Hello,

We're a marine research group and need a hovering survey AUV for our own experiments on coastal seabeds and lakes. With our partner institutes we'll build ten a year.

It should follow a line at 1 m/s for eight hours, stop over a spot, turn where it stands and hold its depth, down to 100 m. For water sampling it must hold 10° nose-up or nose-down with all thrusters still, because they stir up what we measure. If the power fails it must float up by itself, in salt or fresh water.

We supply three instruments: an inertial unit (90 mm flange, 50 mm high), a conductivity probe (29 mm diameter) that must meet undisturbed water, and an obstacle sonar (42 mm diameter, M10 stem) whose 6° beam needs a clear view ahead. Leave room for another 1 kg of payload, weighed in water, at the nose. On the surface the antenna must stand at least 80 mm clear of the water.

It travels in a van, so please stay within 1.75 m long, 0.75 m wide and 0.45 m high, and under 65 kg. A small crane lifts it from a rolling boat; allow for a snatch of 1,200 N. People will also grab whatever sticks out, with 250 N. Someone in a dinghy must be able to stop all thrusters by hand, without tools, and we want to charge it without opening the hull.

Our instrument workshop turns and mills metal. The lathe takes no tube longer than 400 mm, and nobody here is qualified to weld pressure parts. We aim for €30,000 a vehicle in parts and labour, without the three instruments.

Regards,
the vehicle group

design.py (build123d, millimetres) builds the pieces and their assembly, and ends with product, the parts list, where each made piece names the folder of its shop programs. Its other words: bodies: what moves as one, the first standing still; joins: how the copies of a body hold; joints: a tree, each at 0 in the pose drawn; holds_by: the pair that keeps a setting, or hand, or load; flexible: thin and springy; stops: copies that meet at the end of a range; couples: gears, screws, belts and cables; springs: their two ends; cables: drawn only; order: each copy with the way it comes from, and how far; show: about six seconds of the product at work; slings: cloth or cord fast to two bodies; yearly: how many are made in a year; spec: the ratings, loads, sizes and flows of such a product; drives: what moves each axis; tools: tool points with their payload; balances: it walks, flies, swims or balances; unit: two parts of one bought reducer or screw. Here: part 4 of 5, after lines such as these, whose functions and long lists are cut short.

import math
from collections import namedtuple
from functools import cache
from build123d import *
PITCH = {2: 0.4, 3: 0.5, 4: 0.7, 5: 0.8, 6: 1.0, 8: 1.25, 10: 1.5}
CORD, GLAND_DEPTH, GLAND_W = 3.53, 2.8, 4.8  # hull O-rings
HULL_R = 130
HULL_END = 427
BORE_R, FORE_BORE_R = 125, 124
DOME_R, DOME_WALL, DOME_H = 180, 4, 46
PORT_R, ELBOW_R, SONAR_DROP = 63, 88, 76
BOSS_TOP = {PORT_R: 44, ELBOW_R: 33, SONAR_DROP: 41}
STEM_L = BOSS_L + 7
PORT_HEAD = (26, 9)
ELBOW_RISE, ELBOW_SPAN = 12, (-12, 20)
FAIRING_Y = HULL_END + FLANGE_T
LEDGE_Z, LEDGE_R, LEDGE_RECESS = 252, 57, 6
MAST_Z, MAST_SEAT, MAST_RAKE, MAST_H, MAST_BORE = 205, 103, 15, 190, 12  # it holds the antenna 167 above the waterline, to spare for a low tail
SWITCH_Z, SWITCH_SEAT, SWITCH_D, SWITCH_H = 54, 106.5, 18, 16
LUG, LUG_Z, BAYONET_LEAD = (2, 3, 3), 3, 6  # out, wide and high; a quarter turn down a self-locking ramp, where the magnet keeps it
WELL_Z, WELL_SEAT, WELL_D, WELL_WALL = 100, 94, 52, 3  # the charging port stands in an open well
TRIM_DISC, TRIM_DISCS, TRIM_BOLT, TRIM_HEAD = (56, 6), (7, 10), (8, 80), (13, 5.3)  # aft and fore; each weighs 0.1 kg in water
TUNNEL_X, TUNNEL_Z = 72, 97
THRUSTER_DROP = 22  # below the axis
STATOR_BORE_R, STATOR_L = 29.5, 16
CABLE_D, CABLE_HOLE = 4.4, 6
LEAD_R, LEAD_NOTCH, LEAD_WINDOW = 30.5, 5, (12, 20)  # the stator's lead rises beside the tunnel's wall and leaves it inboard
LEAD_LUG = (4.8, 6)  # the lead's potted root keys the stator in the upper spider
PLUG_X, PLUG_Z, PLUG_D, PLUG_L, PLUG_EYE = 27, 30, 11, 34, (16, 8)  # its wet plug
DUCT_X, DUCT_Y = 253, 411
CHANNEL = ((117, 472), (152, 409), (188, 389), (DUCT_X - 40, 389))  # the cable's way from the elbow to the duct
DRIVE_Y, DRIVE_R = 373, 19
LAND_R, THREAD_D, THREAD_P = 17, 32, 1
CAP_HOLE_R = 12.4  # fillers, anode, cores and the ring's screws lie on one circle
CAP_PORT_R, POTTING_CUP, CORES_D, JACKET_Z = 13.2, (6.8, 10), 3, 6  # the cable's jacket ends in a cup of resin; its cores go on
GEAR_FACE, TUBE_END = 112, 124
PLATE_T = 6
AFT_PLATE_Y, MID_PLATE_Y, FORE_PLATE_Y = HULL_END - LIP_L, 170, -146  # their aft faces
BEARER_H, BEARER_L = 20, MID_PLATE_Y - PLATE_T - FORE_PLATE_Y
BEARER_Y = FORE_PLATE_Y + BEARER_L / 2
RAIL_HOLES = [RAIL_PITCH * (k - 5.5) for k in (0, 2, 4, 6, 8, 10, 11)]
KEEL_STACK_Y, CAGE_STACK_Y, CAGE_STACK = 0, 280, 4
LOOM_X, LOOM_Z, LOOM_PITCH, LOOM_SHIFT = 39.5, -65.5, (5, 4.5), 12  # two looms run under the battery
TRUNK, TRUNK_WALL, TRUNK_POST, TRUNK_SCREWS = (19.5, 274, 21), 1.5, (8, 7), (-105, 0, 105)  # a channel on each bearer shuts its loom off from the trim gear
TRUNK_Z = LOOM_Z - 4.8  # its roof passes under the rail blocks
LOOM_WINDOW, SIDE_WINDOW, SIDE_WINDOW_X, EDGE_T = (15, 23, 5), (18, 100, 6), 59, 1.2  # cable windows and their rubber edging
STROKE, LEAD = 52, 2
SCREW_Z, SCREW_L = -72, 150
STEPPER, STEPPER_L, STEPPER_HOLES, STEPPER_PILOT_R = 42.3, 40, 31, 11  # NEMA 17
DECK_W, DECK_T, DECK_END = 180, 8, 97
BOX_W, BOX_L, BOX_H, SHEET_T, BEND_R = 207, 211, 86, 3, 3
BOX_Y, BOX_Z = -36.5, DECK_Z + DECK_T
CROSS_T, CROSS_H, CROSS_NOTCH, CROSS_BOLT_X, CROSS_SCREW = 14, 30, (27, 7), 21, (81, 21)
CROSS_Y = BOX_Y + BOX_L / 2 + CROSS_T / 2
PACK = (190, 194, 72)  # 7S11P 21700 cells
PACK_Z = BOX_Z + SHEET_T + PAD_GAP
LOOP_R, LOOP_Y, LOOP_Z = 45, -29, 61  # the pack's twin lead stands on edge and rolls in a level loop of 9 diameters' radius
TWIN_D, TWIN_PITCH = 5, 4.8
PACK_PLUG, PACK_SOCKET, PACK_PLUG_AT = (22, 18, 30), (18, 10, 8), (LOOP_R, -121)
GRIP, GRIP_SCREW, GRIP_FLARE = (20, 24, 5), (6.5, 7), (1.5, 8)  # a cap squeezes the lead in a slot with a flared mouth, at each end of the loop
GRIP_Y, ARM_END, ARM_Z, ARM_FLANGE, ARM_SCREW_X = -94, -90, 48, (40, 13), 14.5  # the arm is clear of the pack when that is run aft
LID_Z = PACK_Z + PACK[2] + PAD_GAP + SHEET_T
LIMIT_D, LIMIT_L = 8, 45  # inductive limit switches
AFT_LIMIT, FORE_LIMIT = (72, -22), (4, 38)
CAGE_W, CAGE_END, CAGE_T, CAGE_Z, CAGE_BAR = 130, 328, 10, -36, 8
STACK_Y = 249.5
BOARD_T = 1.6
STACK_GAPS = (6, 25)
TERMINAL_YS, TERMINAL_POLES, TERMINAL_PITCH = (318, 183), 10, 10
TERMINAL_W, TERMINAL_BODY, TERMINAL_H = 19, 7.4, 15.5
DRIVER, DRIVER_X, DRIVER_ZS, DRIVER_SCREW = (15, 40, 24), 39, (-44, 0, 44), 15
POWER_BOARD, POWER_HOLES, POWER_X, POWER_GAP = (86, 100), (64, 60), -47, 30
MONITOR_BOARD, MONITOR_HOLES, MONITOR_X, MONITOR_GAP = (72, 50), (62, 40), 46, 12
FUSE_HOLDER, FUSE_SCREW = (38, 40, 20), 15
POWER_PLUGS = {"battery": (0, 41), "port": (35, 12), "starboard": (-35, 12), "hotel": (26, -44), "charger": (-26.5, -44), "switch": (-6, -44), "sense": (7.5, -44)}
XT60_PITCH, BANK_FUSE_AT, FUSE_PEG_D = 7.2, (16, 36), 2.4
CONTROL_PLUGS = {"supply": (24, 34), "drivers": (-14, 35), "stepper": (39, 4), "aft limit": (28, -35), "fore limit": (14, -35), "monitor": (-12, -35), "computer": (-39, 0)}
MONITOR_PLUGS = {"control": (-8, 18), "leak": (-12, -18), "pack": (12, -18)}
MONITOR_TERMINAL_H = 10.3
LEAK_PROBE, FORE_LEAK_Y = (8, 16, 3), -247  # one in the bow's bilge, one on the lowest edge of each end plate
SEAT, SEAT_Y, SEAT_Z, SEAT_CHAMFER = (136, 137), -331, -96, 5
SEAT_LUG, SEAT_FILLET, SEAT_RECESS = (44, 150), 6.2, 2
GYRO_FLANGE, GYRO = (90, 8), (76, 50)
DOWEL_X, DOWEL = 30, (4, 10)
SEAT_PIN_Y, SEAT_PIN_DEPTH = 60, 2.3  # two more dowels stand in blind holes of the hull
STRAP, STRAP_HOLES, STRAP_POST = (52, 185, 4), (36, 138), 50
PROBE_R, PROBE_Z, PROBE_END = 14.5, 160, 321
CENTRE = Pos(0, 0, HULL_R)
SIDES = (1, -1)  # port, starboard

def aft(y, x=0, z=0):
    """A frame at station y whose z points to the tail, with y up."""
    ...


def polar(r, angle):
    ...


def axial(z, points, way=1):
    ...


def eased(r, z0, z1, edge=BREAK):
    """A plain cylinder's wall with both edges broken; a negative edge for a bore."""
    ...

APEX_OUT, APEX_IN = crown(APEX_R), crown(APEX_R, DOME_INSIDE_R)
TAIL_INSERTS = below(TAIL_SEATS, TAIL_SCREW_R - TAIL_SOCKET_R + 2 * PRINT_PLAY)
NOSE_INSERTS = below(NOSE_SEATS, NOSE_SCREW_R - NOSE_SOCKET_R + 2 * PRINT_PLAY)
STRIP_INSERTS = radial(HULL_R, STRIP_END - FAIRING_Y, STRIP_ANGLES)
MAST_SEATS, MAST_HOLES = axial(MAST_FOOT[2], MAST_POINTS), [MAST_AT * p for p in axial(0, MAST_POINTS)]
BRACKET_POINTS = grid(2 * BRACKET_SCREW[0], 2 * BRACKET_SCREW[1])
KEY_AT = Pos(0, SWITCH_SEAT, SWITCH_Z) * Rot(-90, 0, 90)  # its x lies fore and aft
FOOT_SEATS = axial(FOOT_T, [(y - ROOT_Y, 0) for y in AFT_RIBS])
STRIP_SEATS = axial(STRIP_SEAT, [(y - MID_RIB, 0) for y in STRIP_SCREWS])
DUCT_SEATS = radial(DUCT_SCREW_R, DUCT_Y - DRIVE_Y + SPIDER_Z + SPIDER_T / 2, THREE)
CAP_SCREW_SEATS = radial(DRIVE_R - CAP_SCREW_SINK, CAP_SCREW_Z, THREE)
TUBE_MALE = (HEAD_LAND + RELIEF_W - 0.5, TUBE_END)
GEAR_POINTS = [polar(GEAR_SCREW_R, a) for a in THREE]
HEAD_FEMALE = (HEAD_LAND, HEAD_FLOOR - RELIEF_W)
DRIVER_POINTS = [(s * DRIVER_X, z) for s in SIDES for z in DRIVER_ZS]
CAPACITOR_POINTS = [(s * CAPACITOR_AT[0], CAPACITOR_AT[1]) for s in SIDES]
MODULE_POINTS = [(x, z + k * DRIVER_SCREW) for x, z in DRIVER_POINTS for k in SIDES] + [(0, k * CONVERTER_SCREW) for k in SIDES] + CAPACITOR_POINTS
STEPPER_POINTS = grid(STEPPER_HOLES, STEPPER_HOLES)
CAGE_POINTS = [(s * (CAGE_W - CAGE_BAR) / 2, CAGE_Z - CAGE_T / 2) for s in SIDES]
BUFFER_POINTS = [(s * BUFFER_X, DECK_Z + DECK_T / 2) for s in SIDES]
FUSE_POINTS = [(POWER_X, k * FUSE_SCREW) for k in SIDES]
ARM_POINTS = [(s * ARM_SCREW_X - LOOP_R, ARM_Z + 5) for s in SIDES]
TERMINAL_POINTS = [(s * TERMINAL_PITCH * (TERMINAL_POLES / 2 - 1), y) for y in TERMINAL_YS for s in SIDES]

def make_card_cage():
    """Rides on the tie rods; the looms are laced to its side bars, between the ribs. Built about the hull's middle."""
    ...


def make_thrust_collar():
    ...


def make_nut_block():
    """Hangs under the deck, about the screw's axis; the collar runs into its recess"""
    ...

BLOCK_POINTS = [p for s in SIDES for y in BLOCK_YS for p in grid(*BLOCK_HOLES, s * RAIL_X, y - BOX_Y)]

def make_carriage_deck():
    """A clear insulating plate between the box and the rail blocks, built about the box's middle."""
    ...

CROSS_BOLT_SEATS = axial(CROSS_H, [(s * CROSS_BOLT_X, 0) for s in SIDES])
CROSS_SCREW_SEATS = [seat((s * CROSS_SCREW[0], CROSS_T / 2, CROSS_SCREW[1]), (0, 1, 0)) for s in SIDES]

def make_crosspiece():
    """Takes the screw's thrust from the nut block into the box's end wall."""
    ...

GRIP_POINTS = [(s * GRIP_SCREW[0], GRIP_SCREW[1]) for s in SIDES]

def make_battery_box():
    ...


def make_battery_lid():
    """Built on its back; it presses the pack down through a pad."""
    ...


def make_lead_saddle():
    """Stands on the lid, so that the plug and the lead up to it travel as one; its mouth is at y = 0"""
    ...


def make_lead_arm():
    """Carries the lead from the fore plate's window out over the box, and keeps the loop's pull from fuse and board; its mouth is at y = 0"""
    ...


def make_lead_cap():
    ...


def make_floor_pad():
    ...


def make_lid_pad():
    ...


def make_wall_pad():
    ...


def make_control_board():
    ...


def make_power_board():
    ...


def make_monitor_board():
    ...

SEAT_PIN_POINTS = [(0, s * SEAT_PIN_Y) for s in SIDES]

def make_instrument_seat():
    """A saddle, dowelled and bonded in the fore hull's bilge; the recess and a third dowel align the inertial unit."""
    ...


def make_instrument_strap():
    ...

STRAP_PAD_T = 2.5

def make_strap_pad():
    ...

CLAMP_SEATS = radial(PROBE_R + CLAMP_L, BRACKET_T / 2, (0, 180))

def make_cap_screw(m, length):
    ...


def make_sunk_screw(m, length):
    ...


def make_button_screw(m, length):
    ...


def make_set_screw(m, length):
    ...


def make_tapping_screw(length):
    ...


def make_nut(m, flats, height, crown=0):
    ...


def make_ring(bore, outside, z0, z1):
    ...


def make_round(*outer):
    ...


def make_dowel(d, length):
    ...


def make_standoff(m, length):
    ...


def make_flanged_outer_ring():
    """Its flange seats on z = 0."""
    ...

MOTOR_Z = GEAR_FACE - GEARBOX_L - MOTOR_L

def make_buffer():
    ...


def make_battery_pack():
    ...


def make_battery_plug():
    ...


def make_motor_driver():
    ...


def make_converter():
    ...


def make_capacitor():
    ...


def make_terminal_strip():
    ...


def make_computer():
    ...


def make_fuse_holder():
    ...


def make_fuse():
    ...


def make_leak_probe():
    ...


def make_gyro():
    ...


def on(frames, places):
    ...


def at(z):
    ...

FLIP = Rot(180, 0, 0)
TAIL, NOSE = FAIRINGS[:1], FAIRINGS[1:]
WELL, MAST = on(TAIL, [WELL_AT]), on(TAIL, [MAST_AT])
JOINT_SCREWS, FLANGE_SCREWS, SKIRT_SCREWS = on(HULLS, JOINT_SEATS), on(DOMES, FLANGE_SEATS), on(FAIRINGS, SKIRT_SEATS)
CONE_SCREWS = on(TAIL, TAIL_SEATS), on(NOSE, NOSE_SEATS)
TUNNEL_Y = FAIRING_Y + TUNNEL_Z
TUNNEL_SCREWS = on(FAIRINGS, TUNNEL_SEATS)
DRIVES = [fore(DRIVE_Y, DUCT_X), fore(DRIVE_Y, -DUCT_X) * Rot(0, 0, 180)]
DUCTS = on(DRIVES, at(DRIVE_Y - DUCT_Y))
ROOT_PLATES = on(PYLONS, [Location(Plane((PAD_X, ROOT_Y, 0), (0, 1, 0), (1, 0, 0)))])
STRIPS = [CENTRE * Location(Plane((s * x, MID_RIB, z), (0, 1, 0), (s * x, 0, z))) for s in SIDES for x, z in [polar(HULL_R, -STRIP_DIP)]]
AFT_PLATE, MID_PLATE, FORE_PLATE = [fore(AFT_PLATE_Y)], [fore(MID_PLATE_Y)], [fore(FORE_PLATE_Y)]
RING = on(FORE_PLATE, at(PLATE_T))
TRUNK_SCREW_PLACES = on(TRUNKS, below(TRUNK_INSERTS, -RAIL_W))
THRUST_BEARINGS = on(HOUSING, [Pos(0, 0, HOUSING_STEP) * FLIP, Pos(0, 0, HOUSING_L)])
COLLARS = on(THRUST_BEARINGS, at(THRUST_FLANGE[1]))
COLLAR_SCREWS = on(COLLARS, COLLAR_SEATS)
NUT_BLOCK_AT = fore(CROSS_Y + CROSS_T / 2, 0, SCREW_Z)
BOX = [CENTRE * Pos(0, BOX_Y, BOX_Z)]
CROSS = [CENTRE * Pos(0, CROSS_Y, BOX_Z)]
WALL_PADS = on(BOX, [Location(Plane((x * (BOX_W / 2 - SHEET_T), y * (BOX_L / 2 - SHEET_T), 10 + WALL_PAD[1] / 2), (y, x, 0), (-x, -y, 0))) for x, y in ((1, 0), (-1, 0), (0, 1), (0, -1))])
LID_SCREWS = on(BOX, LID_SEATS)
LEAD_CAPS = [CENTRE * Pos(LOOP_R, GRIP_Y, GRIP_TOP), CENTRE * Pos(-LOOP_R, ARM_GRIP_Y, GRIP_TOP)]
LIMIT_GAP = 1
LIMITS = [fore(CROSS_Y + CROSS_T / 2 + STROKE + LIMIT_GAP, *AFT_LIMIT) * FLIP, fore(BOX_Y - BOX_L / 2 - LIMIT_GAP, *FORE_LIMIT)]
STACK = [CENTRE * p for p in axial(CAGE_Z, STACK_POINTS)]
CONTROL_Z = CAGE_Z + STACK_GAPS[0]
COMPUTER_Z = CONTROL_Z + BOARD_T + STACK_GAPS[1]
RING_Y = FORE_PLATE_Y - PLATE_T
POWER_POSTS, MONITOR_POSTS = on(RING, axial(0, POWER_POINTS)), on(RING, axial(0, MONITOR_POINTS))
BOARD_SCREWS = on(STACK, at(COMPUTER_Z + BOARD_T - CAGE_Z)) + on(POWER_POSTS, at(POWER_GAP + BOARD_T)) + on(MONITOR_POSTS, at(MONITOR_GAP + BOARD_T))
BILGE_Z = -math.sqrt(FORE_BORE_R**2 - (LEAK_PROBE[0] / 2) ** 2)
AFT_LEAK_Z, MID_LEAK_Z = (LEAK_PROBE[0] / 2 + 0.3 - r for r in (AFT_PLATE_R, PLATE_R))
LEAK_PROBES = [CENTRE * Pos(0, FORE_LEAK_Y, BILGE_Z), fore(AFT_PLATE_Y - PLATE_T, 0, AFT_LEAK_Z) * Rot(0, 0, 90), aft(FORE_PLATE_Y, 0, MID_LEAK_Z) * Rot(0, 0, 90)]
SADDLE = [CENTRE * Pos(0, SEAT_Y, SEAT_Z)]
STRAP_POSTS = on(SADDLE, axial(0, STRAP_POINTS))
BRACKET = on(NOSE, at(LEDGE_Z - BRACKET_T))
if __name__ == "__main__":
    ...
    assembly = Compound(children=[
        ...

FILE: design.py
        *on(THRUST_BEARINGS, [make_flanged_outer_ring()]),  # Thrust bearing outer
        *on(COLLARS, [make_thrust_collar()]),  # Thrust collar
        *on(COLLAR_SCREWS, [make_set_screw(3, 3)]),  # Collar screw
        NUT_BLOCK_AT * make_nut_block(),  # Nut block-1
        BOX[0] * Pos(0, 0, -DECK_T) * make_carriage_deck(),  # Carriage deck-1
        BOX[0] * make_battery_box(),  # Battery box-1
        *on(on(BOX, axial(SHEET_T, BLOCK_POINTS)), [make_button_screw(3, 14)]),  # Block screw
        CROSS[0] * make_crosspiece(),  # Crosspiece-1
        *on(on(CROSS, CROSS_BOLT_SEATS), [make_sunk_screw(4, 50)]),  # Crosspiece bolt
        *on(on(CROSS, CROSS_SCREW_SEATS), [make_sunk_screw(3, 18)]),  # Crosspiece screw
        BOX[0] * Pos(0, 0, SHEET_T) * make_floor_pad(),  # Floor pad-1
        *on(WALL_PADS, [make_wall_pad()]),  # Wall pad
        CENTRE * Pos(0, BOX_Y, PACK_Z) * make_battery_pack(),  # Battery pack-1
        CENTRE * Pos(*PACK_PLUG_AT, PACK_Z + PACK[2]) * make_battery_plug(),  # Battery plug-1
        CENTRE * Pos(0, BOX_Y, LID_Z - SHEET_T) * FLIP * make_lid_pad(),  # Lid pad-1
        CENTRE * Pos(0, BOX_Y, LID_Z) * FLIP * make_battery_lid(),  # Battery lid-1
        *on(LID_SCREWS, [make_button_screw(3, 6)]),  # Lid screw
        CENTRE * Pos(LOOP_R, GRIP_Y + GRIP[1] / 2, 0) * make_lead_saddle(),  # Lead saddle-1
        CENTRE * Pos(-LOOP_R, ARM_END, 0) * make_lead_arm(),  # Lead arm-1
        *on(LEAD_CAPS, [make_lead_cap()]),  # Lead cap
        *on(on(LEAD_CAPS[:1], axial(GRIP[2], GRIP_POINTS)), [make_cap_screw(3, 30)]),  # Saddle screw
        *on(on(FORE_PLATE, axial(PLATE_T, ARM_POINTS)) + on(LEAD_CAPS[1:], axial(GRIP[2], GRIP_POINTS)), [make_tapping_screw(16)]),  # Arm screw
        *on(on(MID_PLATE, axial(PLATE_T, BUFFER_POINTS)), [make_buffer()]),  # Aft buffer
        *on(on(FORE_PLATE, axial(0, BUFFER_POINTS)), [make_round((4.2, -4), (5, 0))]),  # Fore buffer
        *on(LIMITS, [make_round(*eased(LIMIT_D / 2, 0, LIMIT_L))]),  # Limit switch
        *on(on(MID_PLATE, axial(PLATE_T, [AFT_LIMIT])) + on(FORE_PLATE, axial(PLATE_T, [FORE_LIMIT])), [make_nut(8, 13, 4)]),  # Limit nut

        CENTRE * make_card_cage(),  # Card cage-1
        *on(on(MID_PLATE, axial(PLATE_T, CAGE_POINTS)) + on([CENTRE], axial(CAGE_Z + TERMINAL_BODY, TERMINAL_POINTS)), [make_tapping_screw(16)]),  # Cage screw
        *on([CENTRE * Pos(0, y, CAGE_Z) for y in TERMINAL_YS], [make_terminal_strip()]),  # Terminal strip
        *on(STACK, [make_ring(3, 4, -6, 0)]),  # Cage insert
        *on(STACK, [make_standoff(3, STACK_GAPS[0])]),  # Low standoff
        CENTRE * Pos(0, STACK_Y, CONTROL_Z) * make_control_board(),  # Control board-1
        *on(on(STACK, at(STACK_GAPS[0] + BOARD_T)), [make_standoff(3, STACK_GAPS[1])]),  # Stack standoff
        CENTRE * Pos(0, STACK_Y, COMPUTER_Z) * make_computer(),  # Computer-1
        *on(POWER_POSTS, [make_standoff(3, POWER_GAP)]),  # Power standoff
        RING[0] * Pos(POWER_X, 0, POWER_GAP) * make_power_board(),  # Power board-1
        *on(MONITOR_POSTS, [make_standoff(3, MONITOR_GAP)]),  # Monitor standoff
        RING[0] * Pos(MONITOR_X, 0, MONITOR_GAP) * make_monitor_board(),  # Monitor board-1
        *on(BOARD_SCREWS, [make_cap_screw(3, 6)]),  # Board screw
        RING[0] * Pos(POWER_X, 0, 0) * make_fuse_holder(),  # Fuse holder-1
        RING[0] * Pos(POWER_X, 0, 4) * make_fuse(),  # Main fuse-1
        *on(on(AFT_PLATE, axial(PLATE_T, MODULE_POINTS)) + on(RING, axial(4, FUSE_POINTS)), [make_cap_screw(3, 10)]),  # Module screw
        *on([aft(AFT_PLATE_Y, x, z) for x, z in DRIVER_POINTS], [make_motor_driver()]),  # Motor driver
        aft(AFT_PLATE_Y) * make_converter(),  # Converter-1
        *on([aft(AFT_PLATE_Y, x, z) for x, z in CAPACITOR_POINTS], [make_capacitor()]),  # Capacitor
        *on(LEAK_PROBES, [make_leak_probe()]),  # Leak probe

        SADDLE[0] * make_instrument_seat(),  # Instrument seat-1
        *on(on(SADDLE, axial(-SEAT_RECESS - 6, [(DOWEL_X, 0)]) + axial(-FORE_BORE_R - SEAT_PIN_DEPTH - SEAT_Z, SEAT_PIN_POINTS)), [make_dowel(*DOWEL)]),  # Seat dowel
        SADDLE[0] * Pos(0, 0, -SEAT_RECESS) * make_gyro(),  # Inertial unit-1
        *on(STRAP_POSTS, [make_standoff(4, STRAP_POST)]),  # Strap post
        SADDLE[0] * Pos(0, 0, STRAP_POST - STRAP_PAD_T) * make_strap_pad(),  # Strap pad-1
        SADDLE[0] * Pos(0, 0, STRAP_POST) * make_instrument_strap(),  # Instrument strap-1
        *on(on(STRAP_POSTS, at(STRAP_POST + STRAP[2])), [make_button_screw(4, 10)]),  # Strap screw
    ])


# ================================================================ harness
def cable(d, finish, *corners, bend=3.4):
    """Straight runs from corner to corner, with bends of so many diameters."""
    points = [Vector(x, y, z + HULL_R) for x, y, z in corners]
    ways = [(b - a).normalized() for a, b in zip(points, points[1:])]
    through = [(points[0], ways[0])]
    for corner, u, v in zip(points[1:], ways, ways[1:]):
        reach = bend * d * math.tan(math.radians(u.get_angle(v)) / 2)
        through += [(corner - u * reach, u), (corner + v * reach, v)]
    through.append((points[-1], ways[-1]))
    kept = [through[0]] + [b for a, b in zip(through, through[1:]) if (b[0] - a[0]).length > 0.5]
    return {"d": d, "finish": finish, "through": [["frame", [round(c, 2) for c in p], [round(c, 3) for c in way]] for p, way in kept]}


def battery_lead(finish, side, *corners):
    """One core of the twin lead: from the pack's plug through the saddle, round the loop, and along the arm through the fore plate."""
    z = LOOP_Z + side * TWIN_PITCH / 2
    lead = cable(TWIN_D, finish, (-LOOP_R, LOOP_Y, z), (-LOOP_R, ARM_END, z), *corners, bend=3.1)
    moving = [["trim", [LOOP_R, y, HULL_R + z], [0, 1, 0]] for y in (PACK_PLUG_AT[1] + PACK_PLUG[1] / 2, GRIP_Y + GRIP[1] / 2)]
    loop = [["frame", [round(x, 2), round(LOOP_Y + y, 2), HULL_R + z], [round(c, 3) for c in (*polar(1, a + 90), 0)]] for a in range(0, 180, 45) for x, y in [polar(LOOP_R, a)]]
    return {**lead, "through": moving + loop + lead["through"]}


def plug(plugs, name, x=0, y=0):
    return plugs[name][0] + x, plugs[name][1] + y


PORT_X, PORT_Z = polar(PORT_R, 30)
PORT_WET, PORT_DRY = HULL_END + BOSS_TOP[PORT_R] + PORT_HEAD[1], HULL_END + BOSS_TOP[PORT_R] - STEM_L
ELBOW_Y = HULL_END + BOSS_TOP[ELBOW_R]
POWER_Y, MONITOR_Y = RING_Y - POWER_GAP - BOARD_T, RING_Y - MONITOR_GAP - BOARD_T
TURN_Y, MONITOR_TURN = POWER_Y - 42, MONITOR_Y - 32  # where leads turn in front of the two boards
POLE_Z, BUS_Y, LINK_Y = CAGE_Z + TERMINAL_H, *TERMINAL_YS
CONTROL_TOP, COMPUTER_TOP = CONTROL_Z + BOARD_T, COMPUTER_Z + BOARD_T
GAP_Z = CONTROL_TOP + 15  # leads leave the stack between its two boards
FUSE_Y, FUSE_POLE = RING_Y - 14, FUSE_HOLDER[0] / 2 - 4.5
BIGHT_Z, ARCH_Z = 70, 88  # the dry leads arch up, so that either dome comes 100 mm off before they are unplugged
SLACK_Z = -30  # the wet leads hang down in bights, so that fairings, nose and tail cone come 130 mm off
LANES = [(LOOM_X + i * LOOM_PITCH[0] / 2, LOOM_Z + (1.5 - j) * LOOM_PITCH[1]) for j in range(4) for i in (-1, 1)]
BLACK, RED, GREY, BLUE = "black rubber", "red plastic", "grey plastic", "blue plastic"


def power_plug(name, turn=TURN_Y, pole=0):
    """On the XT60 plugs, pole 1 is minus and -1 plus."""
    px, pz = plug(POWER_PLUGS, name, POWER_X, pole * XT60_PITCH / 2)
    return [(px, POWER_Y, pz), (px, turn, pz)]


def monitor_plug(name, x=0, stripped=0):
    px, pz = plug(MONITOR_PLUGS, name, MONITOR_X + x)
    return [(px, MONITOR_Y - stripped, pz), (px, MONITOR_TURN, pz)]


def control_plug(name, x=0, rise=GAP_Z):
    px, py = plug(CONTROL_PLUGS, name, x, STACK_Y)
    return [(px, py, CONTROL_TOP), (px, py, rise)]


def pole(x, row, rise):
    """Out of the aft terminal strip's top: row 1 is its aft row of entries, -1 its fore row."""
    return [(x, BUS_Y + 4.8 * row, POLE_Z), (x, BUS_Y + 4.8 * row, rise)]


def trunk(side, lane):
    """From the fore plate's window down into the trunk, and up again to the mid plate's."""
    x, z = LANES[lane]
    stations = ((BEARER_L / 2 - 4, z), (TRUNK[1] / 2 + 3, z + TRUNK_Z - LOOM_Z))
    return [(side * x, BEARER_Y + way * y, level) for way in (-1, 1) for y, level in stations[::-way]]


def loom(side, lane, start, end, rise):
    """One lane of a loom: from station start under the battery, out past the ballast, and up at station end."""
    x, z = LANES[lane]
    out = side * (x + LOOM_SHIFT)
    return [(side * x, start, z), *trunk(side, lane), (side * x, MID_PLATE_Y + 8, z), (out, MID_PLATE_Y + 28, z), (out, end, z), (out, end, rise)]


def instrument_lead(lane, start, pole, *corners):
    """Along the port loom, up through the cage's slot, and down into the fore terminal strip."""
    rise = 2 + 4 * lane
    return cable(3, GREY, *corners, *loom(1, lane, start, 220 + 3 * lane, rise), (pole, LINK_Y + 4.8, rise), (pole, LINK_Y + 4.8, POLE_Z))


def supply_lead(d, finish, turn, start, lane, end, rise, x):
    """From a plug of the power board along the starboard loom to the aft terminal strip."""
    return cable(d, finish, *start, *loom(-1, lane, turn, end, rise), *pole(x, -1, rise)[::-1])


def wet_bight(s):
    """From an upper side port of the aft dome down past the vacuum port, to the bottom of the bight."""
    y = PORT_WET + 10
    return [(s * PORT_X, PORT_WET, PORT_Z), (s * PORT_X, y, PORT_Z), (s * 33, y - 2, 10), (s * 33, y - 2, SLACK_Z), (s * 14.5, y - 2, SLACK_Z)]


def dry_arch(s):
    """Over an arch, through a side window of the aft plate, and on to an upper side port."""
    x = s * SIDE_WINDOW_X
    return [(x, 388, ARCH_Z), (x, 388, PORT_Z), (x, 415, PORT_Z), (s * PORT_X, 430, PORT_Z), (s * PORT_X, PORT_DRY, PORT_Z)]


def thruster_leads(s):
    x, dx, cap = s * PORT_X, s * DRIVER_X, s * (DUCT_X - CAP_PORT_R)
    stator, turn, plug_x = s * (TUNNEL_X - LEAD_R), PORT_WET + 15, s * PLUG_X
    low, _, high = DRIVER_ZS
    return [
        cable(CABLE_D, BLACK, (s * (ELBOW_R + ELBOW_SPAN[1]), CHANNEL[0][1], 0), *[(s * cx, cy, 0) for cx, cy in CHANNEL[:-1]], (cap, CHANNEL[-1][1], 0), (cap, DRIVE_Y - JACKET_Z, 0)),  # elbow to drive cap
        cable(2.8, BLUE, *((s * (DUCT_X - CAP_HOLE_R), DRIVE_Y - z, 0) for z in (JACKET_Z, MOTOR_Z))),  # its cores, in a glass-fibre sleeve, on to the main motor
        cable(CABLE_D, BLUE, (s * ELBOW_R, ELBOW_Y - STEM_L, 0), (s * ELBOW_R, 429, 0), *((s * (SIDE_WINDOW_X + 2), y, 23) for y in (429, 378)), (dx, 378, 5.5),
              (dx, AFT_PLATE_Y, 5.5), bend=3),  # elbow through the side window to its driver, where it is plugged from the front
        *(cable(CABLE_D, BLACK, (stator, end * TUNNEL_Y, STATOR_L / 2 + LEAD_LUG[1] - THRUSTER_DROP), (stator, end * TUNNEL_Y, 5), (plug_x, end * TUNNEL_Y, 17), (plug_x, end * TUNNEL_Y, PLUG_Z))
          for end in SIDES),  # tunnel stators to their plugs
        *(cable(CABLE_D, BLACK, (x, end * PORT_WET, z), (x, end * turn, z), (s * 40, end * turn, z - 20), (s * 40, end * turn, z - 64), (s * 13, end * (turn + 6), z - 64), (s * 13, end * (turn + 6), 80),
                (plug_x, end * TUNNEL_Y, 80), (plug_x, end * TUNNEL_Y, PLUG_Z + PLUG_L), bend=3) for end in SIDES for z in [-end * PORT_Z]),  # penetrators to those plugs
        cable(CABLE_D, BLUE, (x, PORT_DRY, -PORT_Z), (x, 430, -PORT_Z), (s * SIDE_WINDOW_X, 415, -PORT_Z), (s * (SIDE_WINDOW_X + 2), 384, -PORT_Z - 2), (dx - s, 384, low - 7), (dx, AFT_PLATE_Y, low - 5),
              bend=3),  # aft tunnel to its driver
        cable(CABLE_D, BLUE, (x, -PORT_DRY, PORT_Z), (x, -400, PORT_Z), (x, -370, BIGHT_Z), (x, TURN_Y - 12, BIGHT_Z), *loom(s, 7, TURN_Y - 12, 366, high + 16), (dx, 388, high + 5),
              (dx, AFT_PLATE_Y, high + 5), bend=3),  # fore tunnel to its driver
        *(cable(2.4, finish, *pole(s * (terminal + shift), 1, rise), (dx + s * side, 358, rise), (dx + s * side, 378, z), (dx + s * side, AFT_PLATE_Y, z))
          for finish, terminal, side in ((RED, 35, 2.6), (BLACK, 15, -2.6)) for shift, rise, z in ((11.3, -11, low + 1), (8.7, -1, -1), (1.3, 22, high - 1))),  # each driver's supply
        *(cable(2.4, finish, *pole(s * (terminal - 1.3), 1, rise), (s * SIDE_WINDOW_X, 386, rise), (s * SIDE_WINDOW_X, AFT_PLATE_Y + y, rise), (s * 74, AFT_PLATE_Y + y, -22.6))
          for finish, terminal, rise, y in ((RED, 35, 6, 5), (BLACK, 15, 10, 13))),  # bulk capacitor
        *(cable(1.5, GREY, *control_plug("drivers", s * (2.5 * k + 1.25), GAP_Z + 2 * k), (s * (8 + 2 * k), 300, GAP_Z + 2 * k), (s * (8 + 2 * k), 345, GAP_Z + 2 * k), (dx, 388, z), (dx, AFT_PLATE_Y, z))
          for k, z in enumerate((low + 6, -6, high - 6))),  # throttles
    ]

# Supply rails
#   25.2 V (21 V low, 29.4 V full), 50 Ah pack with its own 60 A protection -> latching plug -> fine-stranded twin lead for constant flexing -> 50 A main fuse -> XT60 plug of the power board (6 mm2 leads).
#   It gives 29 A with all at their ratings, and 37 A with all at their peaks (42 A from a low pack).
#   Port bank and starboard bank, 16.4 A each at the peak: 25 A fuse -> 30 A relay K1 or K2 -> XT60 plug (4 mm2) -> two poles of the aft strip for plus and two for minus
#     -> three drivers and a capacitor (1.5 mm2). Each bank is charged through 100 ohms for half a second before its relay closes.
#   Hotel supply, 4 A: 7.5 A fuse -> relay K3 -> XT30 plug (0.5 mm2) -> the strip's two middle poles -> control board, and converter
#     -> 5 V 6 A for the computer, 12 V 3 A for the instruments. It stays on when a bank's fuse has opened.
#   Coils and precharge, 0.6 A: 1 A fuse -> magnetic switch -> the monitor board's two high-side switches. K1, K2 and the precharge need the key and the controller's enable,
#     so the computer runs on deck with dead propellers, the controller drops the banks on a leak or a stuck driver, and taking the key out cuts every drive.
#     The key closes K3 and the controller then holds it: without the key, computer and radio stay on until they are told to shut down.
#   5 V, 1 A: the control board's own regulator -> its controller and the monitor board.
#   Charging, 29.4 V 5 A: port in the aft fairing's well -> aft dome -> 7.5 A fuse -> diode, which keeps the wet pins dead -> main fuse -> pack.
# Motors and inputs
#   Main motors (5.5 A, their drivers' limit set to 7 A; 3 x 0.5 mm2): middle drivers -> elbow connectors -> pylon channels.
#   Tunnel motors (3.5 A, limit 4.7 A; 3 x 0.5 mm2): lower drivers aft, upper drivers forward -> penetrators -> wet plugs.
#   All six are sensorless; each throttle runs straight from the control board to its driver.
#   Trim stepper: A4988 on the control board, set to 1 A a phase; both limit switches are its inputs.
#   Three leak probes, hull pressure and pack voltage (nil with the key out): monitor board -> control board -> computer.
#   Inertial unit, sonar, probe and depth sensor: fore terminal strip -> computer. Antenna: mast -> aft dome -> computer.
# Bonding: threads and countersinks are masked from the anodising, so the screws join domes, hulls, bail and root parts to the two anodes; sealant keeps the sea out of the blind ones.
# The hotel leads are twisted pairs and the instruments' leads have several cores; each is drawn to one pole
# At the domes, modules and instruments each lead ends in a keyed plug, which is not drawn
CABLES = [
    battery_lead(RED, -1, (-LOOP_R, FUSE_Y - 1, LOOP_Z - TWIN_PITCH / 2), (POWER_X - FUSE_POLE, FUSE_Y, 26), (POWER_X - FUSE_POLE, FUSE_Y, 8)),
    battery_lead(BLACK, 1, (-LOOP_R, FUSE_Y - 8, LOOP_Z + TWIN_PITCH / 2), (POWER_X, TURN_Y + 24, 77), (POWER_X, TURN_Y, 77), *power_plug("battery", pole=1)[::-1]),
    cable(5, RED, (POWER_X + FUSE_POLE, FUSE_Y, 8), (POWER_X + FUSE_POLE, FUSE_Y, 58), (POWER_X + 31, POWER_Y - 14, 56), (POWER_X + 31, TURN_Y, 52), *power_plug("battery", pole=-1)[::-1], bend=3),
    *(supply_lead(4, finish, turn, power_plug(bank, turn, way), lane, end, rise, x) for bank, finish, way, turn, lane, end, rise, x in (
        ("starboard", RED, -1, TURN_Y + 8, 2, 340, 32, -45), ("starboard", BLACK, 1, TURN_Y + 2, 5, 346, 38, -25),
        ("port", RED, -1, TURN_Y + 2, 4, 346, 44, 45), ("port", BLACK, 1, TURN_Y - 4, 6, 352, 50, 25))),
    supply_lead(3.2, RED, TURN_Y + 14, power_plug("hotel", TURN_Y + 14), 0, 334, 27, 5),
    cable(3.2, RED, *pole(3.4, 1, -8), (0, 385, -5), (0, AFT_PLATE_Y, -5)),  # hotel supply to the converter
    cable(3.2, RED, *control_plug("supply"), (22, 303, GAP_Z), (10, 305, 4), *pole(-5, -1, 4)[::-1], bend=3),  # and to the control board
    cable(3, GREY, *power_plug("switch", TURN_Y + 20), *loom(-1, 1, TURN_Y + 20, 334, 12), (-SIDE_WINDOW_X, 334, ARCH_Z), *dry_arch(-1), bend=3),
    cable(3, BLACK, *wet_bight(-1), (-14.5, PORT_WET + 8, 68), (0, FAIRING_Y + SWITCH_Z, 79), (0, FAIRING_Y + SWITCH_Z, SWITCH_SEAT - SWITCH_H), bend=3),  # aft dome to the magnetic switch
    cable(4, RED, *power_plug("charger", TURN_Y + 14), *loom(-1, 3, TURN_Y + 14, 340, PORT_R), (-45, 285, BIGHT_Z + 8), (0, 285, ARCH_Z), (0, 385, PORT_R), (0, PORT_DRY, PORT_R)),
    cable(CABLE_D, BLACK, (0, PORT_WET, PORT_R), *((0, FAIRING_Y + WELL_Z - y, z) for y, z in ((27, PORT_R), (27, SLACK_Z), (0, SLACK_Z), (0, WELL_SEAT - STEM_L))), bend=3),  # aft dome to the charging port
    *thruster_leads(1), *thruster_leads(-1),
    cable(3, RED, (0, AFT_PLATE_Y, 5), (0, 380, 5), (0, 350, 20), (0, STACK_Y + 34, 20), (0, STACK_Y + 34, COMPUTER_TOP)),  # converter to computer
    cable(3, RED, (0, AFT_PLATE_Y, 0), (0, 390, 0), (-8, 350, 16), (-35, LINK_Y + 4.8, 32), (-35, LINK_Y + 4.8, POLE_Z)),  # converter to the instruments' terminals
    cable(2, GREY, *control_plug("computer"), (-56, STACK_Y, GAP_Z), (-56, STACK_Y, 16), (-40, STACK_Y, 16), (-40, STACK_Y, COMPUTER_TOP + 4)),
    cable(2.5, BLUE, *control_plug("stepper"), (49, STACK_Y + 20, GAP_Z), (49, STACK_Y + 20, SCREW_Z - 6), (49, MID_PLATE_Y + STEPPER_L - 5.5, SCREW_Z - 6),
          (STEPPER / 2 + 4, MID_PLATE_Y + STEPPER_L - 5.5, SCREW_Z - 6)),
    cable(2, GREY, *control_plug("aft limit"), (28, 200, GAP_Z), (AFT_LIMIT[0], 200, AFT_LIMIT[1]), (AFT_LIMIT[0], CROSS_Y + CROSS_T / 2 + STROKE + LIMIT_GAP + LIMIT_L, AFT_LIMIT[1])),
    cable(2, GREY, (FORE_LIMIT[0], BOX_Y - BOX_L / 2 - LIMIT_GAP - LIMIT_L, FORE_LIMIT[1]), (FORE_LIMIT[0], MONITOR_TURN - 8, FORE_LIMIT[1]), *loom(1, 0, MONITOR_TURN - 8, 219, GAP_Z),
          *control_plug("fore limit")[::-1]),
    cable(2, GREY, *monitor_plug("control"), *loom(1, 1, MONITOR_TURN, 223, GAP_Z), *control_plug("monitor")[::-1]),
    cable(2, GREY, *monitor_plug("leak", 1), (0, FORE_LEAK_Y + 22, BILGE_Z + 2), (0, FORE_LEAK_Y + LEAK_PROBE[1] / 2, BILGE_Z + 2)),
    cable(2, GREY, *monitor_plug("leak", -1), (30, MONITOR_TURN, LANES[6][1]), (LANES[6][0], MONITOR_TURN + 25, LANES[6][1]), *trunk(1, 6), (LANES[6][0], MID_PLATE_Y + 18, LANES[6][1]),
          (48, MID_PLATE_Y + 30, -88), (48, AFT_PLATE_Y - 50, -88), (0, AFT_PLATE_Y - 24, AFT_LEAK_Z + 2), (0, AFT_PLATE_Y - PLATE_T - LEAK_PROBE[2], AFT_LEAK_Z + 2)),
    cable(2, GREY, *monitor_plug("leak", 3), (LOOM_X, MONITOR_TURN, -70), (LOOM_X, FORE_PLATE_Y + 3, -70), (LOOM_X - 22, FORE_PLATE_Y + 3, -76), (0, FORE_PLATE_Y + 2, -90), (0, FORE_PLATE_Y + 2, MID_LEAK_Z + LEAK_PROBE[0] / 2)),
    cable(3, RED, *monitor_plug("pack", stripped=MONITOR_TERMINAL_H), (24, TURN_Y + 13, -32), *power_plug("sense", TURN_Y + 16)[::-1]),  # key and coil supplies: five cores, which part at the terminal block
    instrument_lead(2, TURN_Y + 12, 5, (0, -HULL_END - APEX_OUT + DOME_WALL + 8, 0), (0, -425, 0), (8, -385, BIGHT_Z), (20, TURN_Y + 12, BIGHT_Z)),  # depth sensor
    instrument_lead(3, TURN_Y + 12, 15, (0, -PORT_DRY, PORT_R), (0, -410, PORT_R), (15, -385, BIGHT_Z + 15), (27, TURN_Y + 12, BIGHT_Z + 15)),  # probe
    instrument_lead(4, TURN_Y + 4, 25, (0, -HULL_END - BOSS_TOP[SONAR_DROP] + STEM_L, -SONAR_DROP), (0, -418, -SONAR_DROP), (45, -418, -60), (45, -418, 10), (34, -340, BIGHT_Z), (34, TURN_Y + 4, BIGHT_Z)),  # sonar
    instrument_lead(5, TURN_Y - 3, 35, (32, SEAT_Y, SEAT_Z - SEAT_RECESS + GYRO[1]), (32, SEAT_Y, -20), (42, TURN_Y - 3, -20)),  # inertial unit
    cable(3, GREY, (-25, LINK_Y + 4.8, POLE_Z), (-25, LINK_Y + 4.8, 22), (-15, STACK_Y - 36, 22), (-15, STACK_Y - 36, COMPUTER_TOP)),  # instruments to computer
    cable(CABLE_D, BLACK, *((0, -PORT_WET - y, z) for y, z in ((0, PORT_R), (16, PORT_R), (16, 108), (47, 108), (47, SLACK_Z - 5), (78, SLACK_Z - 5), (78, 0))), (0, -FAIRING_Y - PROBE_Z, 0)),  # fore dome to the probe
    cable(3, BLACK, *wet_bight(1), (14.5, PORT_WET + 8, 20), (7, PORT_WET + 8, 72), (7, FAIRING_Y + WELL_Z + 12, 72), (7, FAIRING_Y + WELL_Z + 26, 79),
          *(tuple((CENTRE.inverse() * MAST[0] * Pos(0, 0, z)).position) for z in (-24, MAST_H)), bend=3),  # aft dome to the antenna
    cable(3, GREY, (18, STACK_Y + 34, COMPUTER_TOP), (18, STACK_Y + 34, ARCH_Z), *dry_arch(1)),  # computer to the antenna's port
]


# ================================================================ the product
ALLOY, SHEET_ALLOY, STAINLESS, NYLON, ACETAL = "aluminium 6061-T6", "aluminium 5052-H32", "stainless steel 316", "PA12", "acetal (POM)"
STEEL, SHEET_STEEL = "mild steel S235", "stainless steel 304"
YELLOW, DARK, BLACK_ANODISED = "#e9e563 paint", "#323232 paint", "#2e2e2e anodised"
MAIN_MOTOR = "sensorless brushless motor 30 mm for running in oil, 24 V, 110 W, 140 mN m at 7500 rpm, with one-stage planetary gearbox 5:1"
RING_MOTOR = "potted frameless brushless ring motor 66 x 16, bore 53, 24 V, 80 W, 0.15 N m"
TRIM_MOTOR = "NEMA 17 stepper 0.42 N m, 1.7 A, with lead screw Tr8 x 2 x 150 and flanged nut"
GUIDE = "linear guide, size 12, 300 long, with two ball carriages"
F688 = "flanged ball bearing F688, 8 x 16 x 5"
FUSE = "chassis fuse holder with 50 A bolt-down fuse, 32 V"
BATTERY = "lithium-ion battery pack 7S11P 25.2 V 50 Ah, 60 A, with protection board, thermistors, two handles and keyed, latching plug"
SONAR = "single-beam obstacle sonar 42 mm, 500 kHz, 6 degree cone, 12 V 4 W, with M10 bulkhead stem"
UPWARD, DOWNWARD, FORWARD, AFTWARD = [0, 0, 1], [0, 0, -1], [0, -1, 0], [0, 1, 0]


def made(name, material, finish, **more):
    return {name: {"folder": name.lower().replace(" ", "_"), "material": material, "finish": finish, **more}}


def bought(what, material, finish, grams, *threads):
    return {"bought": what, "material": material, "finish": finish, "grams": grams, **({"threads": list(threads)} if threads else {})}


def a4(standard):
    """Grade A4; a screw that has no lock nut is bought with a nylon locking patch."""
    return {"bought": standard, "material": STAINLESS, "finish": "stainless steel"}


def nitrile(size):
    return {"bought": "ORING " + size, "material": "rubber NBR", "finish": "black rubber"}


def as568(number, bore):
    """It is drawn as it sits, stretched by 1 to 2.5%."""
    return bought(f"O-ring AS568-{number}, {bore} x {CORD}, nbr 70", "rubber NBR", "black rubber", 9)


def thread(male, d, z0, z1, x=0, y=0, pitch=None):
    return {"male": male, "d": d, "pitch": pitch or PITCH[d], "from": [x, y, z0], "to": [x, y, z1]}


def stem(length=STEM_L):
    return thread(True, 10, -1, -length)


def standoff(m, length, grams):
    return bought(f"male-female hexagon standoff M{m} x {length} + {2 * m}, brass", "brass", "brass", grams, thread(True, m, 0, -2 * m), thread(False, m, length, length - min(2 * m + 1, length - 1)))


def names(name, numbers):
    return [f"{name}-{k}" for k in (range(1, numbers + 1) if isinstance(numbers, int) else numbers)]


def put(copies, way, travel, **more):
    return {"put": [copies] if isinstance(copies, str) else copies, "from": way, "travel": travel, **more}


def fit(name, places, travel, first=1):
    """Copies that each go in along their own axis, numbered from first."""
    ways = {}
    for k, place in enumerate(places, first):
        ways.setdefault(tuple(round(c, 4) for c in place.z_axis.direction), []).append(f"{name}-{k}")
    return [put(copies, list(way), travel) for way, copies in ways.items()]


def stretched(*copies):
    return {"put": list(copies), "in_place": "opened"}


def group(name, first, *steps):
    return {"group": name, "steps": [{"put": [first] if isinstance(first, str) else first}, *steps]}


def bearing(kind, k):
    return [f"{kind} bearing inner-{k}", f"{kind} bearing outer-{k}"]


def hinge(name, place, axis):
    return {"name": name, "type": "hinge", "on": "frame", "moves": name, "at": list(place.position), "axis": axis}


MAINS = ("port", "starboard")
PROPELLERS = ("Right propeller-1", "Left propeller-1")
TUNNEL_NAMES = ("aft port tunnel", "aft starboard tunnel", "fore port tunnel", "fore starboard tunnel")
TUNNEL_PROPELLERS = ("Right tunnel propeller-1", "Left tunnel propeller-1", "Left tunnel propeller-2", "Right tunnel propeller-2")


def tunnel_steps(k):
    top, bottom = 2 * k - 1, 2 * k
    return [
        group(f"tunnel rotor {k}", TUNNEL_PROPELLERS[k - 1], put(f"Tunnel rotor-{k}", UPWARD, 20), put(f"Tunnel shaft-{k}", UPWARD, 30),
              put(f"Thrust washer-{top}", UPWARD, 10), put(f"Thrust washer-{bottom}", DOWNWARD, 10)),
        group(f"upper spider {k}", f"Tunnel spider-{top}", put(f"Tunnel bush-{top}", DOWNWARD, 10)),
        group(f"lower spider {k}", f"Tunnel spider-{bottom}", put(f"Tunnel bush-{bottom}", UPWARD, 10)),
        group(f"tunnel thruster {k}", f"Tunnel liner-{k}", put(f"Tunnel stator-{k}", UPWARD, 35), put(f"@upper spider {k}", UPWARD, 20), put(f"@tunnel rotor {k}", DOWNWARD, 40), put(f"@lower spider {k}", DOWNWARD, 20))]


def pod_steps(k):
    """A main drive, its duct and its pylon."""
    inboard, outboard, two, three = [-SIDES[k - 1], 0, 0], [SIDES[k - 1], 0, 0], (2 * k - 1, 2 * k), range(3 * k - 2, 3 * k + 1)
    return [
        group(f"shaft {k}", f"Propeller shaft-{k}", *(put(bearing("Main", n), FORWARD, 55) for n in two), stretched(f"Circlip-{k}")),
        group(f"head {k}", f"Drive head-{k}", *(put(f"Shaft seal-{n}", AFTWARD, 40) for n in two), put(f"@shaft {k}", AFTWARD, 70)),
        group(f"piston {k}", f"Compensator piston-{k}", put(f"Gauge rod-{k}", AFTWARD, 15), put(f"Diaphragm-{k}", FORWARD, 15), put(f"Diaphragm washer-{k}", FORWARD, 15), put(f"Diaphragm screw-{k}", FORWARD, 20)),
        group(f"cap {k}", f"Drive cap-{k}", {"put": [f"Cable potting-{k}"], "in_place": "poured"}, stretched(f"Cap O-ring-{k}"), put(f"Compensator spring-{k}", FORWARD, 30), put(f"@piston {k}", FORWARD, 30),
              put(f"Diaphragm clamp-{k}", FORWARD, 10), put(names("Clamp screw", three), FORWARD, 10)),
        group(f"drive {k}", f"Drive tube-{k}", put([f"Main motor-{k}", f"Main rotor-{k}", f"Gearbox output-{k}"], AFTWARD, 120), put(names("Gearbox screw", three), FORWARD, 20),
              put(f"Drive spider-{k}", FORWARD, 30), stretched(f"Drive O-ring-{k}"), put(f"@head {k}", FORWARD, 20), put(f"@cap {k}", AFTWARD, 25),
              *fit("Drive cap screw", on([DRIVES[k - 1]], CAP_SCREW_SEATS), 10, three[0]), put(names("Filler screw", two), AFTWARD, 12), put(f"Drive anode-{k}", AFTWARD, 10), put(f"Drive pin-{k}", inboard, 20)),
        group(f"pod {k}", f"Duct-{k}", put(names("Duct nut", two), outboard, 15), put(f"{MAINS[k - 1].title()} pylon-1", inboard, 40), put(names("Duct washer", two), inboard, 60),
              put([f"Long duct bolt-{k}", f"Short duct bolt-{k}"], inboard, 85), put(f"@drive {k}", FORWARD, 160), *fit("Spider screw", on([DUCTS[k - 1]], DUCT_SEATS), 20, three[0]),
              put(PROPELLERS[k - 1], FORWARD, 50), put(f"Propeller washer-{k}", FORWARD, 20), put(f"Propeller nut-{k}", FORWARD, 20))]


ORDER = [
    group("aft cap", "Aft dome-1", put([*names("Penetrator", 5), *names("Elbow connector", 2), "Vacuum port-1", "Anode-1"], AFTWARD, 45),
          put(names("Port nut", [*range(1, 8), 13]), FORWARD, 70), stretched(*names("Dome O-ring", (1, 3)))),
    group("fore cap", "Fore dome-1", put([*names("Penetrator", (6, 7, 8)), "Anode-2", "Depth sensor-1"], FORWARD, 45), put(["Sonar-1", "Sonar collar-1"], FORWARD, 45),
          put(names("Port nut", [*range(8, 12), 14]), AFTWARD, 70), stretched(*names("Dome O-ring", (2, 4)))),
    group("stepper", ["Stepper-1", "Lead screw-1"], put("Thrust collar-1", FORWARD, 160), *fit("Collar screw", COLLAR_SCREWS[:2], 8)),
    group("housing", "Screw housing-1", put(bearing("Thrust", 1), AFTWARD, 25), put(bearing("Thrust", 2), FORWARD, 10)),
    group("cage", "Card cage-1", put(names("Cage insert", 4), UPWARD, 10), *(put(f"Ballast plate-{2 + k}", DOWNWARD, 40) for k in range(CAGE_STACK)), put(names("Cage bolt", 2), UPWARD, 70),
          put(names("Ballast nut", (3, 4)), DOWNWARD, 15), put(names("Terminal strip", 2), UPWARD, 20), put(names("Cage screw", range(3, 7)), UPWARD, 30), put(names("Low standoff", 4), UPWARD, 10),
          put("Control board-1", UPWARD, 20), put(names("Stack standoff", 4), UPWARD, 10), put("Computer-1", UPWARD, 20), put(names("Board screw", 4), UPWARD, 10)),
    group("keel", "Keel plate-1", put("Ballast plate-1", DOWNWARD, 15), put(names("Keel bolt", 2), UPWARD, 40), put(names("Ballast nut", 2), DOWNWARD, 15)),
    group("bow plate", "Fore plate-1", put([*names("Fore buffer", 2), "Leak probe-3"], AFTWARD, 10)),
    *(group(f"trunk {k}", f"Loom trunk-{k}", put(names("Trunk insert", range(3 * k - 2, 3 * k + 1)), [s, 0, 0], 10)) for k, s in enumerate(SIDES, 1)),
    group("lid", "Battery lid-1", put("Lid pad-1", DOWNWARD, 35)),
    group("driver plate", "Aft plate-1", stretched(*names("Long edging", 2)), put([*names("Motor driver", 6), "Converter-1", *names("Capacitor", 2)], AFTWARD, 30), put(names("Module screw", 16), FORWARD, 15),
          put("Leak probe-2", FORWARD, 10)),
    group("chassis", "Mid plate-1", put("@stepper", AFTWARD, 160), put(names("Stepper screw", 4), FORWARD, 15), put("@housing", FORWARD, 155), put(names("Trim screw", 4), FORWARD, 15),
          put("Thrust collar-2", FORWARD, 125), *fit("Collar screw", COLLAR_SCREWS[2:], 8, 3), stretched(*names("Short edging", 2)),
          put(names("Aft buffer", 2), FORWARD, 12), put("Limit switch-1", FORWARD, 25), put("Limit nut-1", FORWARD, 35),
          put(names("Rack beam", 2), AFTWARD, 20), put(names("Chassis screw", 4), FORWARD, 20),
          put(names("Rail bearer", 2), FORWARD, 20), put(names("Chassis screw", range(9, 13)), AFTWARD, 20),
          put(["Rail-1", *names("Rail block", 2)], UPWARD, 170), put(["Rail-2", *names("Rail block", (3, 4))], UPWARD, 170), put(names("Rail screw", 2 * len(RAIL_HOLES)), UPWARD, 20),
          put("@trunk 1", DOWNWARD, 60), put("@trunk 2", DOWNWARD, 60), *fit("Trunk screw", TRUNK_SCREW_PLACES, 20),
          put("Nut block-1", FORWARD, 70), put("Lead nut-1", FORWARD, 55), put(names("Trim screw", range(5, 9)), FORWARD, 15), put("@keel", DOWNWARD, 50), put(names("Keel screw", 4), DOWNWARD, 25),
          put(["Port runner-1", "Starboard runner-1"], DOWNWARD, 30), put(names("Runner screw", 8), DOWNWARD, 30),
          put("Carriage deck-1", UPWARD, 30), put("Battery box-1", UPWARD, 30), put(names("Block screw", 16), UPWARD, 100), put("Crosspiece-1", UPWARD, 100), put(names("Crosspiece bolt", 2), UPWARD, 55),
          put(names("Crosspiece screw", 2), AFTWARD, 25), put("Floor pad-1", UPWARD, 100), put(names("Wall pad", 4), UPWARD, 90),
          put(["Battery pack-1", "Battery plug-1"], UPWARD, 90), put("@lid", UPWARD, 40),
          *fit("Lid screw", LID_SCREWS, 10), put("@bow plate", FORWARD, 20), put(names("Bearer screw", 4), FORWARD, 20), stretched(*names("Short edging", (3, 4, 5))),
          put(["Lead arm-1", "Lead saddle-1"], UPWARD, 70), put(names("Arm screw", 2), FORWARD, 20), put(names("Lead cap", 2), UPWARD, 10), put([*names("Saddle screw", 2), *names("Arm screw", (3, 4))], UPWARD, 35),
          put(names("Tie rod", 2), AFTWARD, 330), put(names("Fore rod screw", 2), FORWARD, 20), put("@cage", AFTWARD, 240), put(names("Cage screw", 2), FORWARD, 20),
          put("@driver plate", AFTWARD, 20), put([*names("Chassis screw", range(5, 9)), *names("Aft rod screw", 2)], AFTWARD, 35),
          put("Inner ring-1", FORWARD, 25), put(names("Ring screw", 4), FORWARD, 30), stretched("Ring O-ring-1"), put("Limit switch-2", FORWARD, 30), put("Limit nut-2", FORWARD, 45),
          put(["Fuse holder-1", "Main fuse-1"], FORWARD, 30), put(names("Module screw", (17, 18)), FORWARD, 30), put([*names("Power standoff", 4), *names("Monitor standoff", 4)], FORWARD, 30),
          put(["Power board-1", "Monitor board-1"], FORWARD, 30), put(names("Board screw", range(5, 13)), FORWARD, 15), put("@aft cap", AFTWARD, 40), put(names("Chassis screw", range(13, 17)), FORWARD, 20)),
    group("inertial unit", "Instrument seat-1", put(names("Seat dowel", (2, 3)), DOWNWARD, 15), put("Seat dowel-1", UPWARD, 15), put("Inertial unit-1", UPWARD, 15), put(names("Strap post", 4), UPWARD, 15), put("Strap pad-1", UPWARD, 10),
          put("Instrument strap-1", UPWARD, 10), put(names("Strap screw", 4), UPWARD, 15)),
    group("fore section", "Fore hull-1", {"put": ["@inertial unit"], "path": [[0, 0, 6], [0, 300, 0]]}, put("Leak probe-1", AFTWARD, 125), put("Clocking dowel-2", FORWARD, 15)),
    *(step for k in (1, 2, 3, 4) for step in tunnel_steps(k)),
    *pod_steps(1), *pod_steps(2),
    group("aft fairing", "Aft fairing-1", *fit("Fairing insert", on(TAIL, STRIP_INSERTS), 10, 5), {"put": ["Magnetic switch-1"], "path": [[0, 0, -20], [0, -70, 0]]},
          put("Charging port-1", UPWARD, 55), {"put": ["Port nut-12"], "path": [[0, 0, -20], [0, -120, 0]]}, put("Trim bolt-1", FORWARD, 200),
          put(["@tunnel thruster 1"], UPWARD, 170), put(["@tunnel thruster 2"], UPWARD, 170), *fit("Tunnel screw", TUNNEL_SCREWS[:8], 20), {"put": names("Tunnel plug", 2), "path": [[0, 0, 20], [0, -110, 0]]}),
    group("fore fairing", "Fore fairing-1", put("Trim bolt-2", AFTWARD, 200), put(["@tunnel thruster 3"], UPWARD, 170), put(["@tunnel thruster 4"], UPWARD, 170), *fit("Tunnel screw", TUNNEL_SCREWS[8:], 20, 9),
          {"put": names("Tunnel plug", (3, 4)), "path": [[0, 0, 20], [0, 120, 0]]}),
    group("key", "Key grip-1", put("Key magnet-1", DOWNWARD, 15)),
    group("tail", "Tail cone-1", *fit("Fairing insert", on(TAIL, TAIL_INSERTS), 10), put("Tail tip-1", AFTWARD, 20),
          {"put": ["Mast plate-1"], "path": [[0, *polar(-20, 90 - MAST_RAKE)], [0, -130, 0]]},
          *fit("Antenna mast", MAST, 15), *fit("Mast screw", on(MAST, MAST_SEATS), 30), *fit("Antenna", MAST, 15)),
    group("probe", "Probe bracket-1", put("Probe sleeve-1", FORWARD, 25), put("Probe-1", FORWARD, 165), *fit("Probe screw", on(BRACKET, CLAMP_SEATS), 60)),
    group("nose", "Nose-1", *fit("Fairing insert", on(NOSE, NOSE_INSERTS + axial(LEDGE_Z, BRACKET_POINTS, -1)), 10, 7), put("@probe", AFTWARD, 160), put(names("Bracket screw", 4), AFTWARD, 25)),
    {"put": ["Mid hull-1"]}, stretched(*names("Hull O-ring", 4)), put("Aft hull-1", AFTWARD, 40), put("@fore section", FORWARD, 40), *fit("Joint screw", JOINT_SCREWS, 15),
    put("Clocking dowel-1", AFTWARD, 15), put("Lifting bail-1", UPWARD, 20), put(names("Bail screw", 2), UPWARD, 20),
    put("@chassis", AFTWARD, 660), put("@fore cap", FORWARD, 30), *fit("Flange screw", FLANGE_SCREWS, 30),
    # the pods go on while their elbow connectors still lie open
    *fit("Root plate", ROOT_PLATES, 20), *fit("Foot screw", on(ROOT_PLATES, FOOT_SEATS), 25), *fit("Root strip", STRIPS, 20),
    *fit("Strip screw", on(STRIPS[:1], STRIP_SEATS[:3]), 30), *fit("Strip screw", on(STRIPS[1:], STRIP_SEATS[:3]), 30, 5),
    put("@pod 1", [1, 0, 0], 30), put("@pod 2", [-1, 0, 0], 30), put(names("Root screw", 6), UPWARD, 25),
    put("@aft fairing", AFTWARD, 100), put("@fore fairing", FORWARD, 170), *fit("Skirt screw", SKIRT_SCREWS, 20),
    *fit("Strip screw", on(STRIPS[:1], STRIP_SEATS[3:]), 30, 4), *fit("Strip screw", on(STRIPS[1:], STRIP_SEATS[3:]), 30, 8),
    *(put(f"Trim weight-{k + 1}", AFTWARD if k < TRIM_DISCS[0] else FORWARD, 75) for k in range(sum(TRIM_DISCS))), put("Trim nut-1", AFTWARD, 35), put("Trim nut-2", FORWARD, 35),
    put("@tail", AFTWARD, 60), put("@nose", FORWARD, 60), *fit("Cone screw", CONE_SCREWS[0] + CONE_SCREWS[1], 20),
    {"put": ["@key"], "path": [[0, 0, BAYONET_LEAD / 4], [0, 0, 25]], "lead": BAYONET_LEAD, "at": list((TAIL[0] * KEY_AT).position)},
]

product = {
    "name": "Hovering survey AUV",
    "yearly": 10,
    "pieces": {
        **made("Aft hull", ALLOY, YELLOW), **made("Mid hull", ALLOY, YELLOW), **made("Fore hull", ALLOY, YELLOW),
        **made("Aft dome", ALLOY, BLACK_ANODISED), **made("Fore dome", ALLOY, BLACK_ANODISED), **made("Lifting bail", ALLOY, BLACK_ANODISED),
        **made("Aft fairing", NYLON, YELLOW), **made("Tail cone", NYLON, YELLOW), **made("Tail tip", NYLON, YELLOW), **made("Fore fairing", NYLON, YELLOW), **made("Nose", NYLON, YELLOW),
        **made("Antenna mast", NYLON, YELLOW), **made("Mast plate", STAINLESS, "stainless steel"), **made("Key grip", NYLON, "black plastic"), **made("Trim weight", STAINLESS, "stainless steel"),
        **made("Probe bracket", ACETAL, "#cfc9c9 plastic"), **made("Probe sleeve", ACETAL, "black plastic"),
        **made("Tunnel liner", ACETAL, "#a2a0a2 plastic"), **made("Tunnel spider", ACETAL, "#a2a0a2 plastic"),
        **made("Right tunnel propeller", NYLON, "black plastic"), **made("Left tunnel propeller", NYLON, "black plastic"),
        **made("Root plate", ALLOY, "anodised aluminium"), **made("Root strip", ALLOY, BLACK_ANODISED),
        **made("Port pylon", NYLON, DARK), **made("Starboard pylon", NYLON, DARK), **made("Duct", NYLON, YELLOW),
        **made("Drive cap", ALLOY, "anodised aluminium"),
        **made("Drive tube", ALLOY, "anodised aluminium", threads=[thread(True, THREAD_D, *TUBE_MALE, pitch=THREAD_P)]),
        **made("Drive head", ALLOY, "anodised aluminium", threads=[thread(False, THREAD_D, *HEAD_FEMALE, pitch=THREAD_P)]),
        **made("Drive spider", ALLOY, "anodised aluminium"), **made("Propeller shaft", STAINLESS, "stainless steel"),
        **made("Compensator piston", ACETAL, "white plastic"), **made("Compensator spring", STAINLESS, "stainless steel"), **made("Diaphragm clamp", ALLOY, "aluminium"),
        **made("Right propeller", NYLON, "#cfcfe2 plastic"), **made("Left propeller", NYLON, "#cfcfe2 plastic"),
        **made("Aft plate", SHEET_ALLOY, "aluminium"), **made("Mid plate", SHEET_STEEL, "stainless steel"), **made("Fore plate", SHEET_STEEL, "stainless steel"),
        **made("Inner ring", ACETAL, "black plastic"), **made("Rack beam", ALLOY, BLACK_ANODISED),
        **made("Port runner", NYLON, "white plastic"), **made("Starboard runner", NYLON, "white plastic"),
        **made("Tie rod", STAINLESS, "stainless steel"), **made("Rail bearer", STEEL, "zinc steel"),
        **made("Keel plate", STEEL, "zinc steel"), **made("Ballast plate", STEEL, "zinc steel"),
        **made("Screw housing", ALLOY, "aluminium"), **made("Thrust collar", "stainless steel 303", "stainless steel"), **made("Nut block", ALLOY, "aluminium"),
        **made("Carriage deck", "acrylic", "clear"), **made("Crosspiece", ALLOY, "aluminium"),
        **made("Battery box", SHEET_STEEL, "stainless steel"), **made("Battery lid", SHEET_STEEL, "stainless steel"),
        **made("Floor pad", "foam", "black foam"), **made("Wall pad", "foam", "black foam"), **made("Lid pad", "foam", "black foam"),
        **made("Card cage", NYLON, "#a9b0ba plastic"), **made("Loom trunk", NYLON, "white plastic"),
        **made("Lead saddle", NYLON, "white plastic"), **made("Lead arm", NYLON, "white plastic"), **made("Lead cap", NYLON, "white plastic"),
        **made("Control board", "FR4", "green"), **made("Power board", "FR4", "green"), **made("Monitor board", "FR4", "green"),
        **made("Instrument seat", STEEL, YELLOW), **made("Instrument strap", SHEET_ALLOY, "#becc8f paint"), **made("Strap pad", "rubber NBR", "black rubber"),

        "Main motor": bought(MAIN_MOTOR, "stainless steel", "black paint", 205, *(thread(False, 2, GEAR_FACE, GEAR_FACE - 5, *p) for p in GEAR_POINTS)),
        "Main rotor": bought(MAIN_MOTOR, "steel", "steel", 50), "Gearbox output": bought(MAIN_MOTOR, "steel", "steel", 40),
        "Tunnel stator": bought(RING_MOTOR, "copper, potted", "black plastic", 55), "Tunnel rotor": bought(RING_MOTOR, "neodymium magnets, potted", "nickel", 32),
        "Stepper": bought(TRIM_MOTOR, "laminated steel", "black paint", 265, *(thread(False, 3, 0, -4.5, *p) for p in STEPPER_POINTS)),
        "Lead screw": bought(TRIM_MOTOR, "stainless steel 304", "rolled steel", 52), "Lead nut": bought(TRIM_MOTOR, "brass", "brass", 14),
        "Rail": bought(GUIDE, "bearing steel", "ground steel", 195),
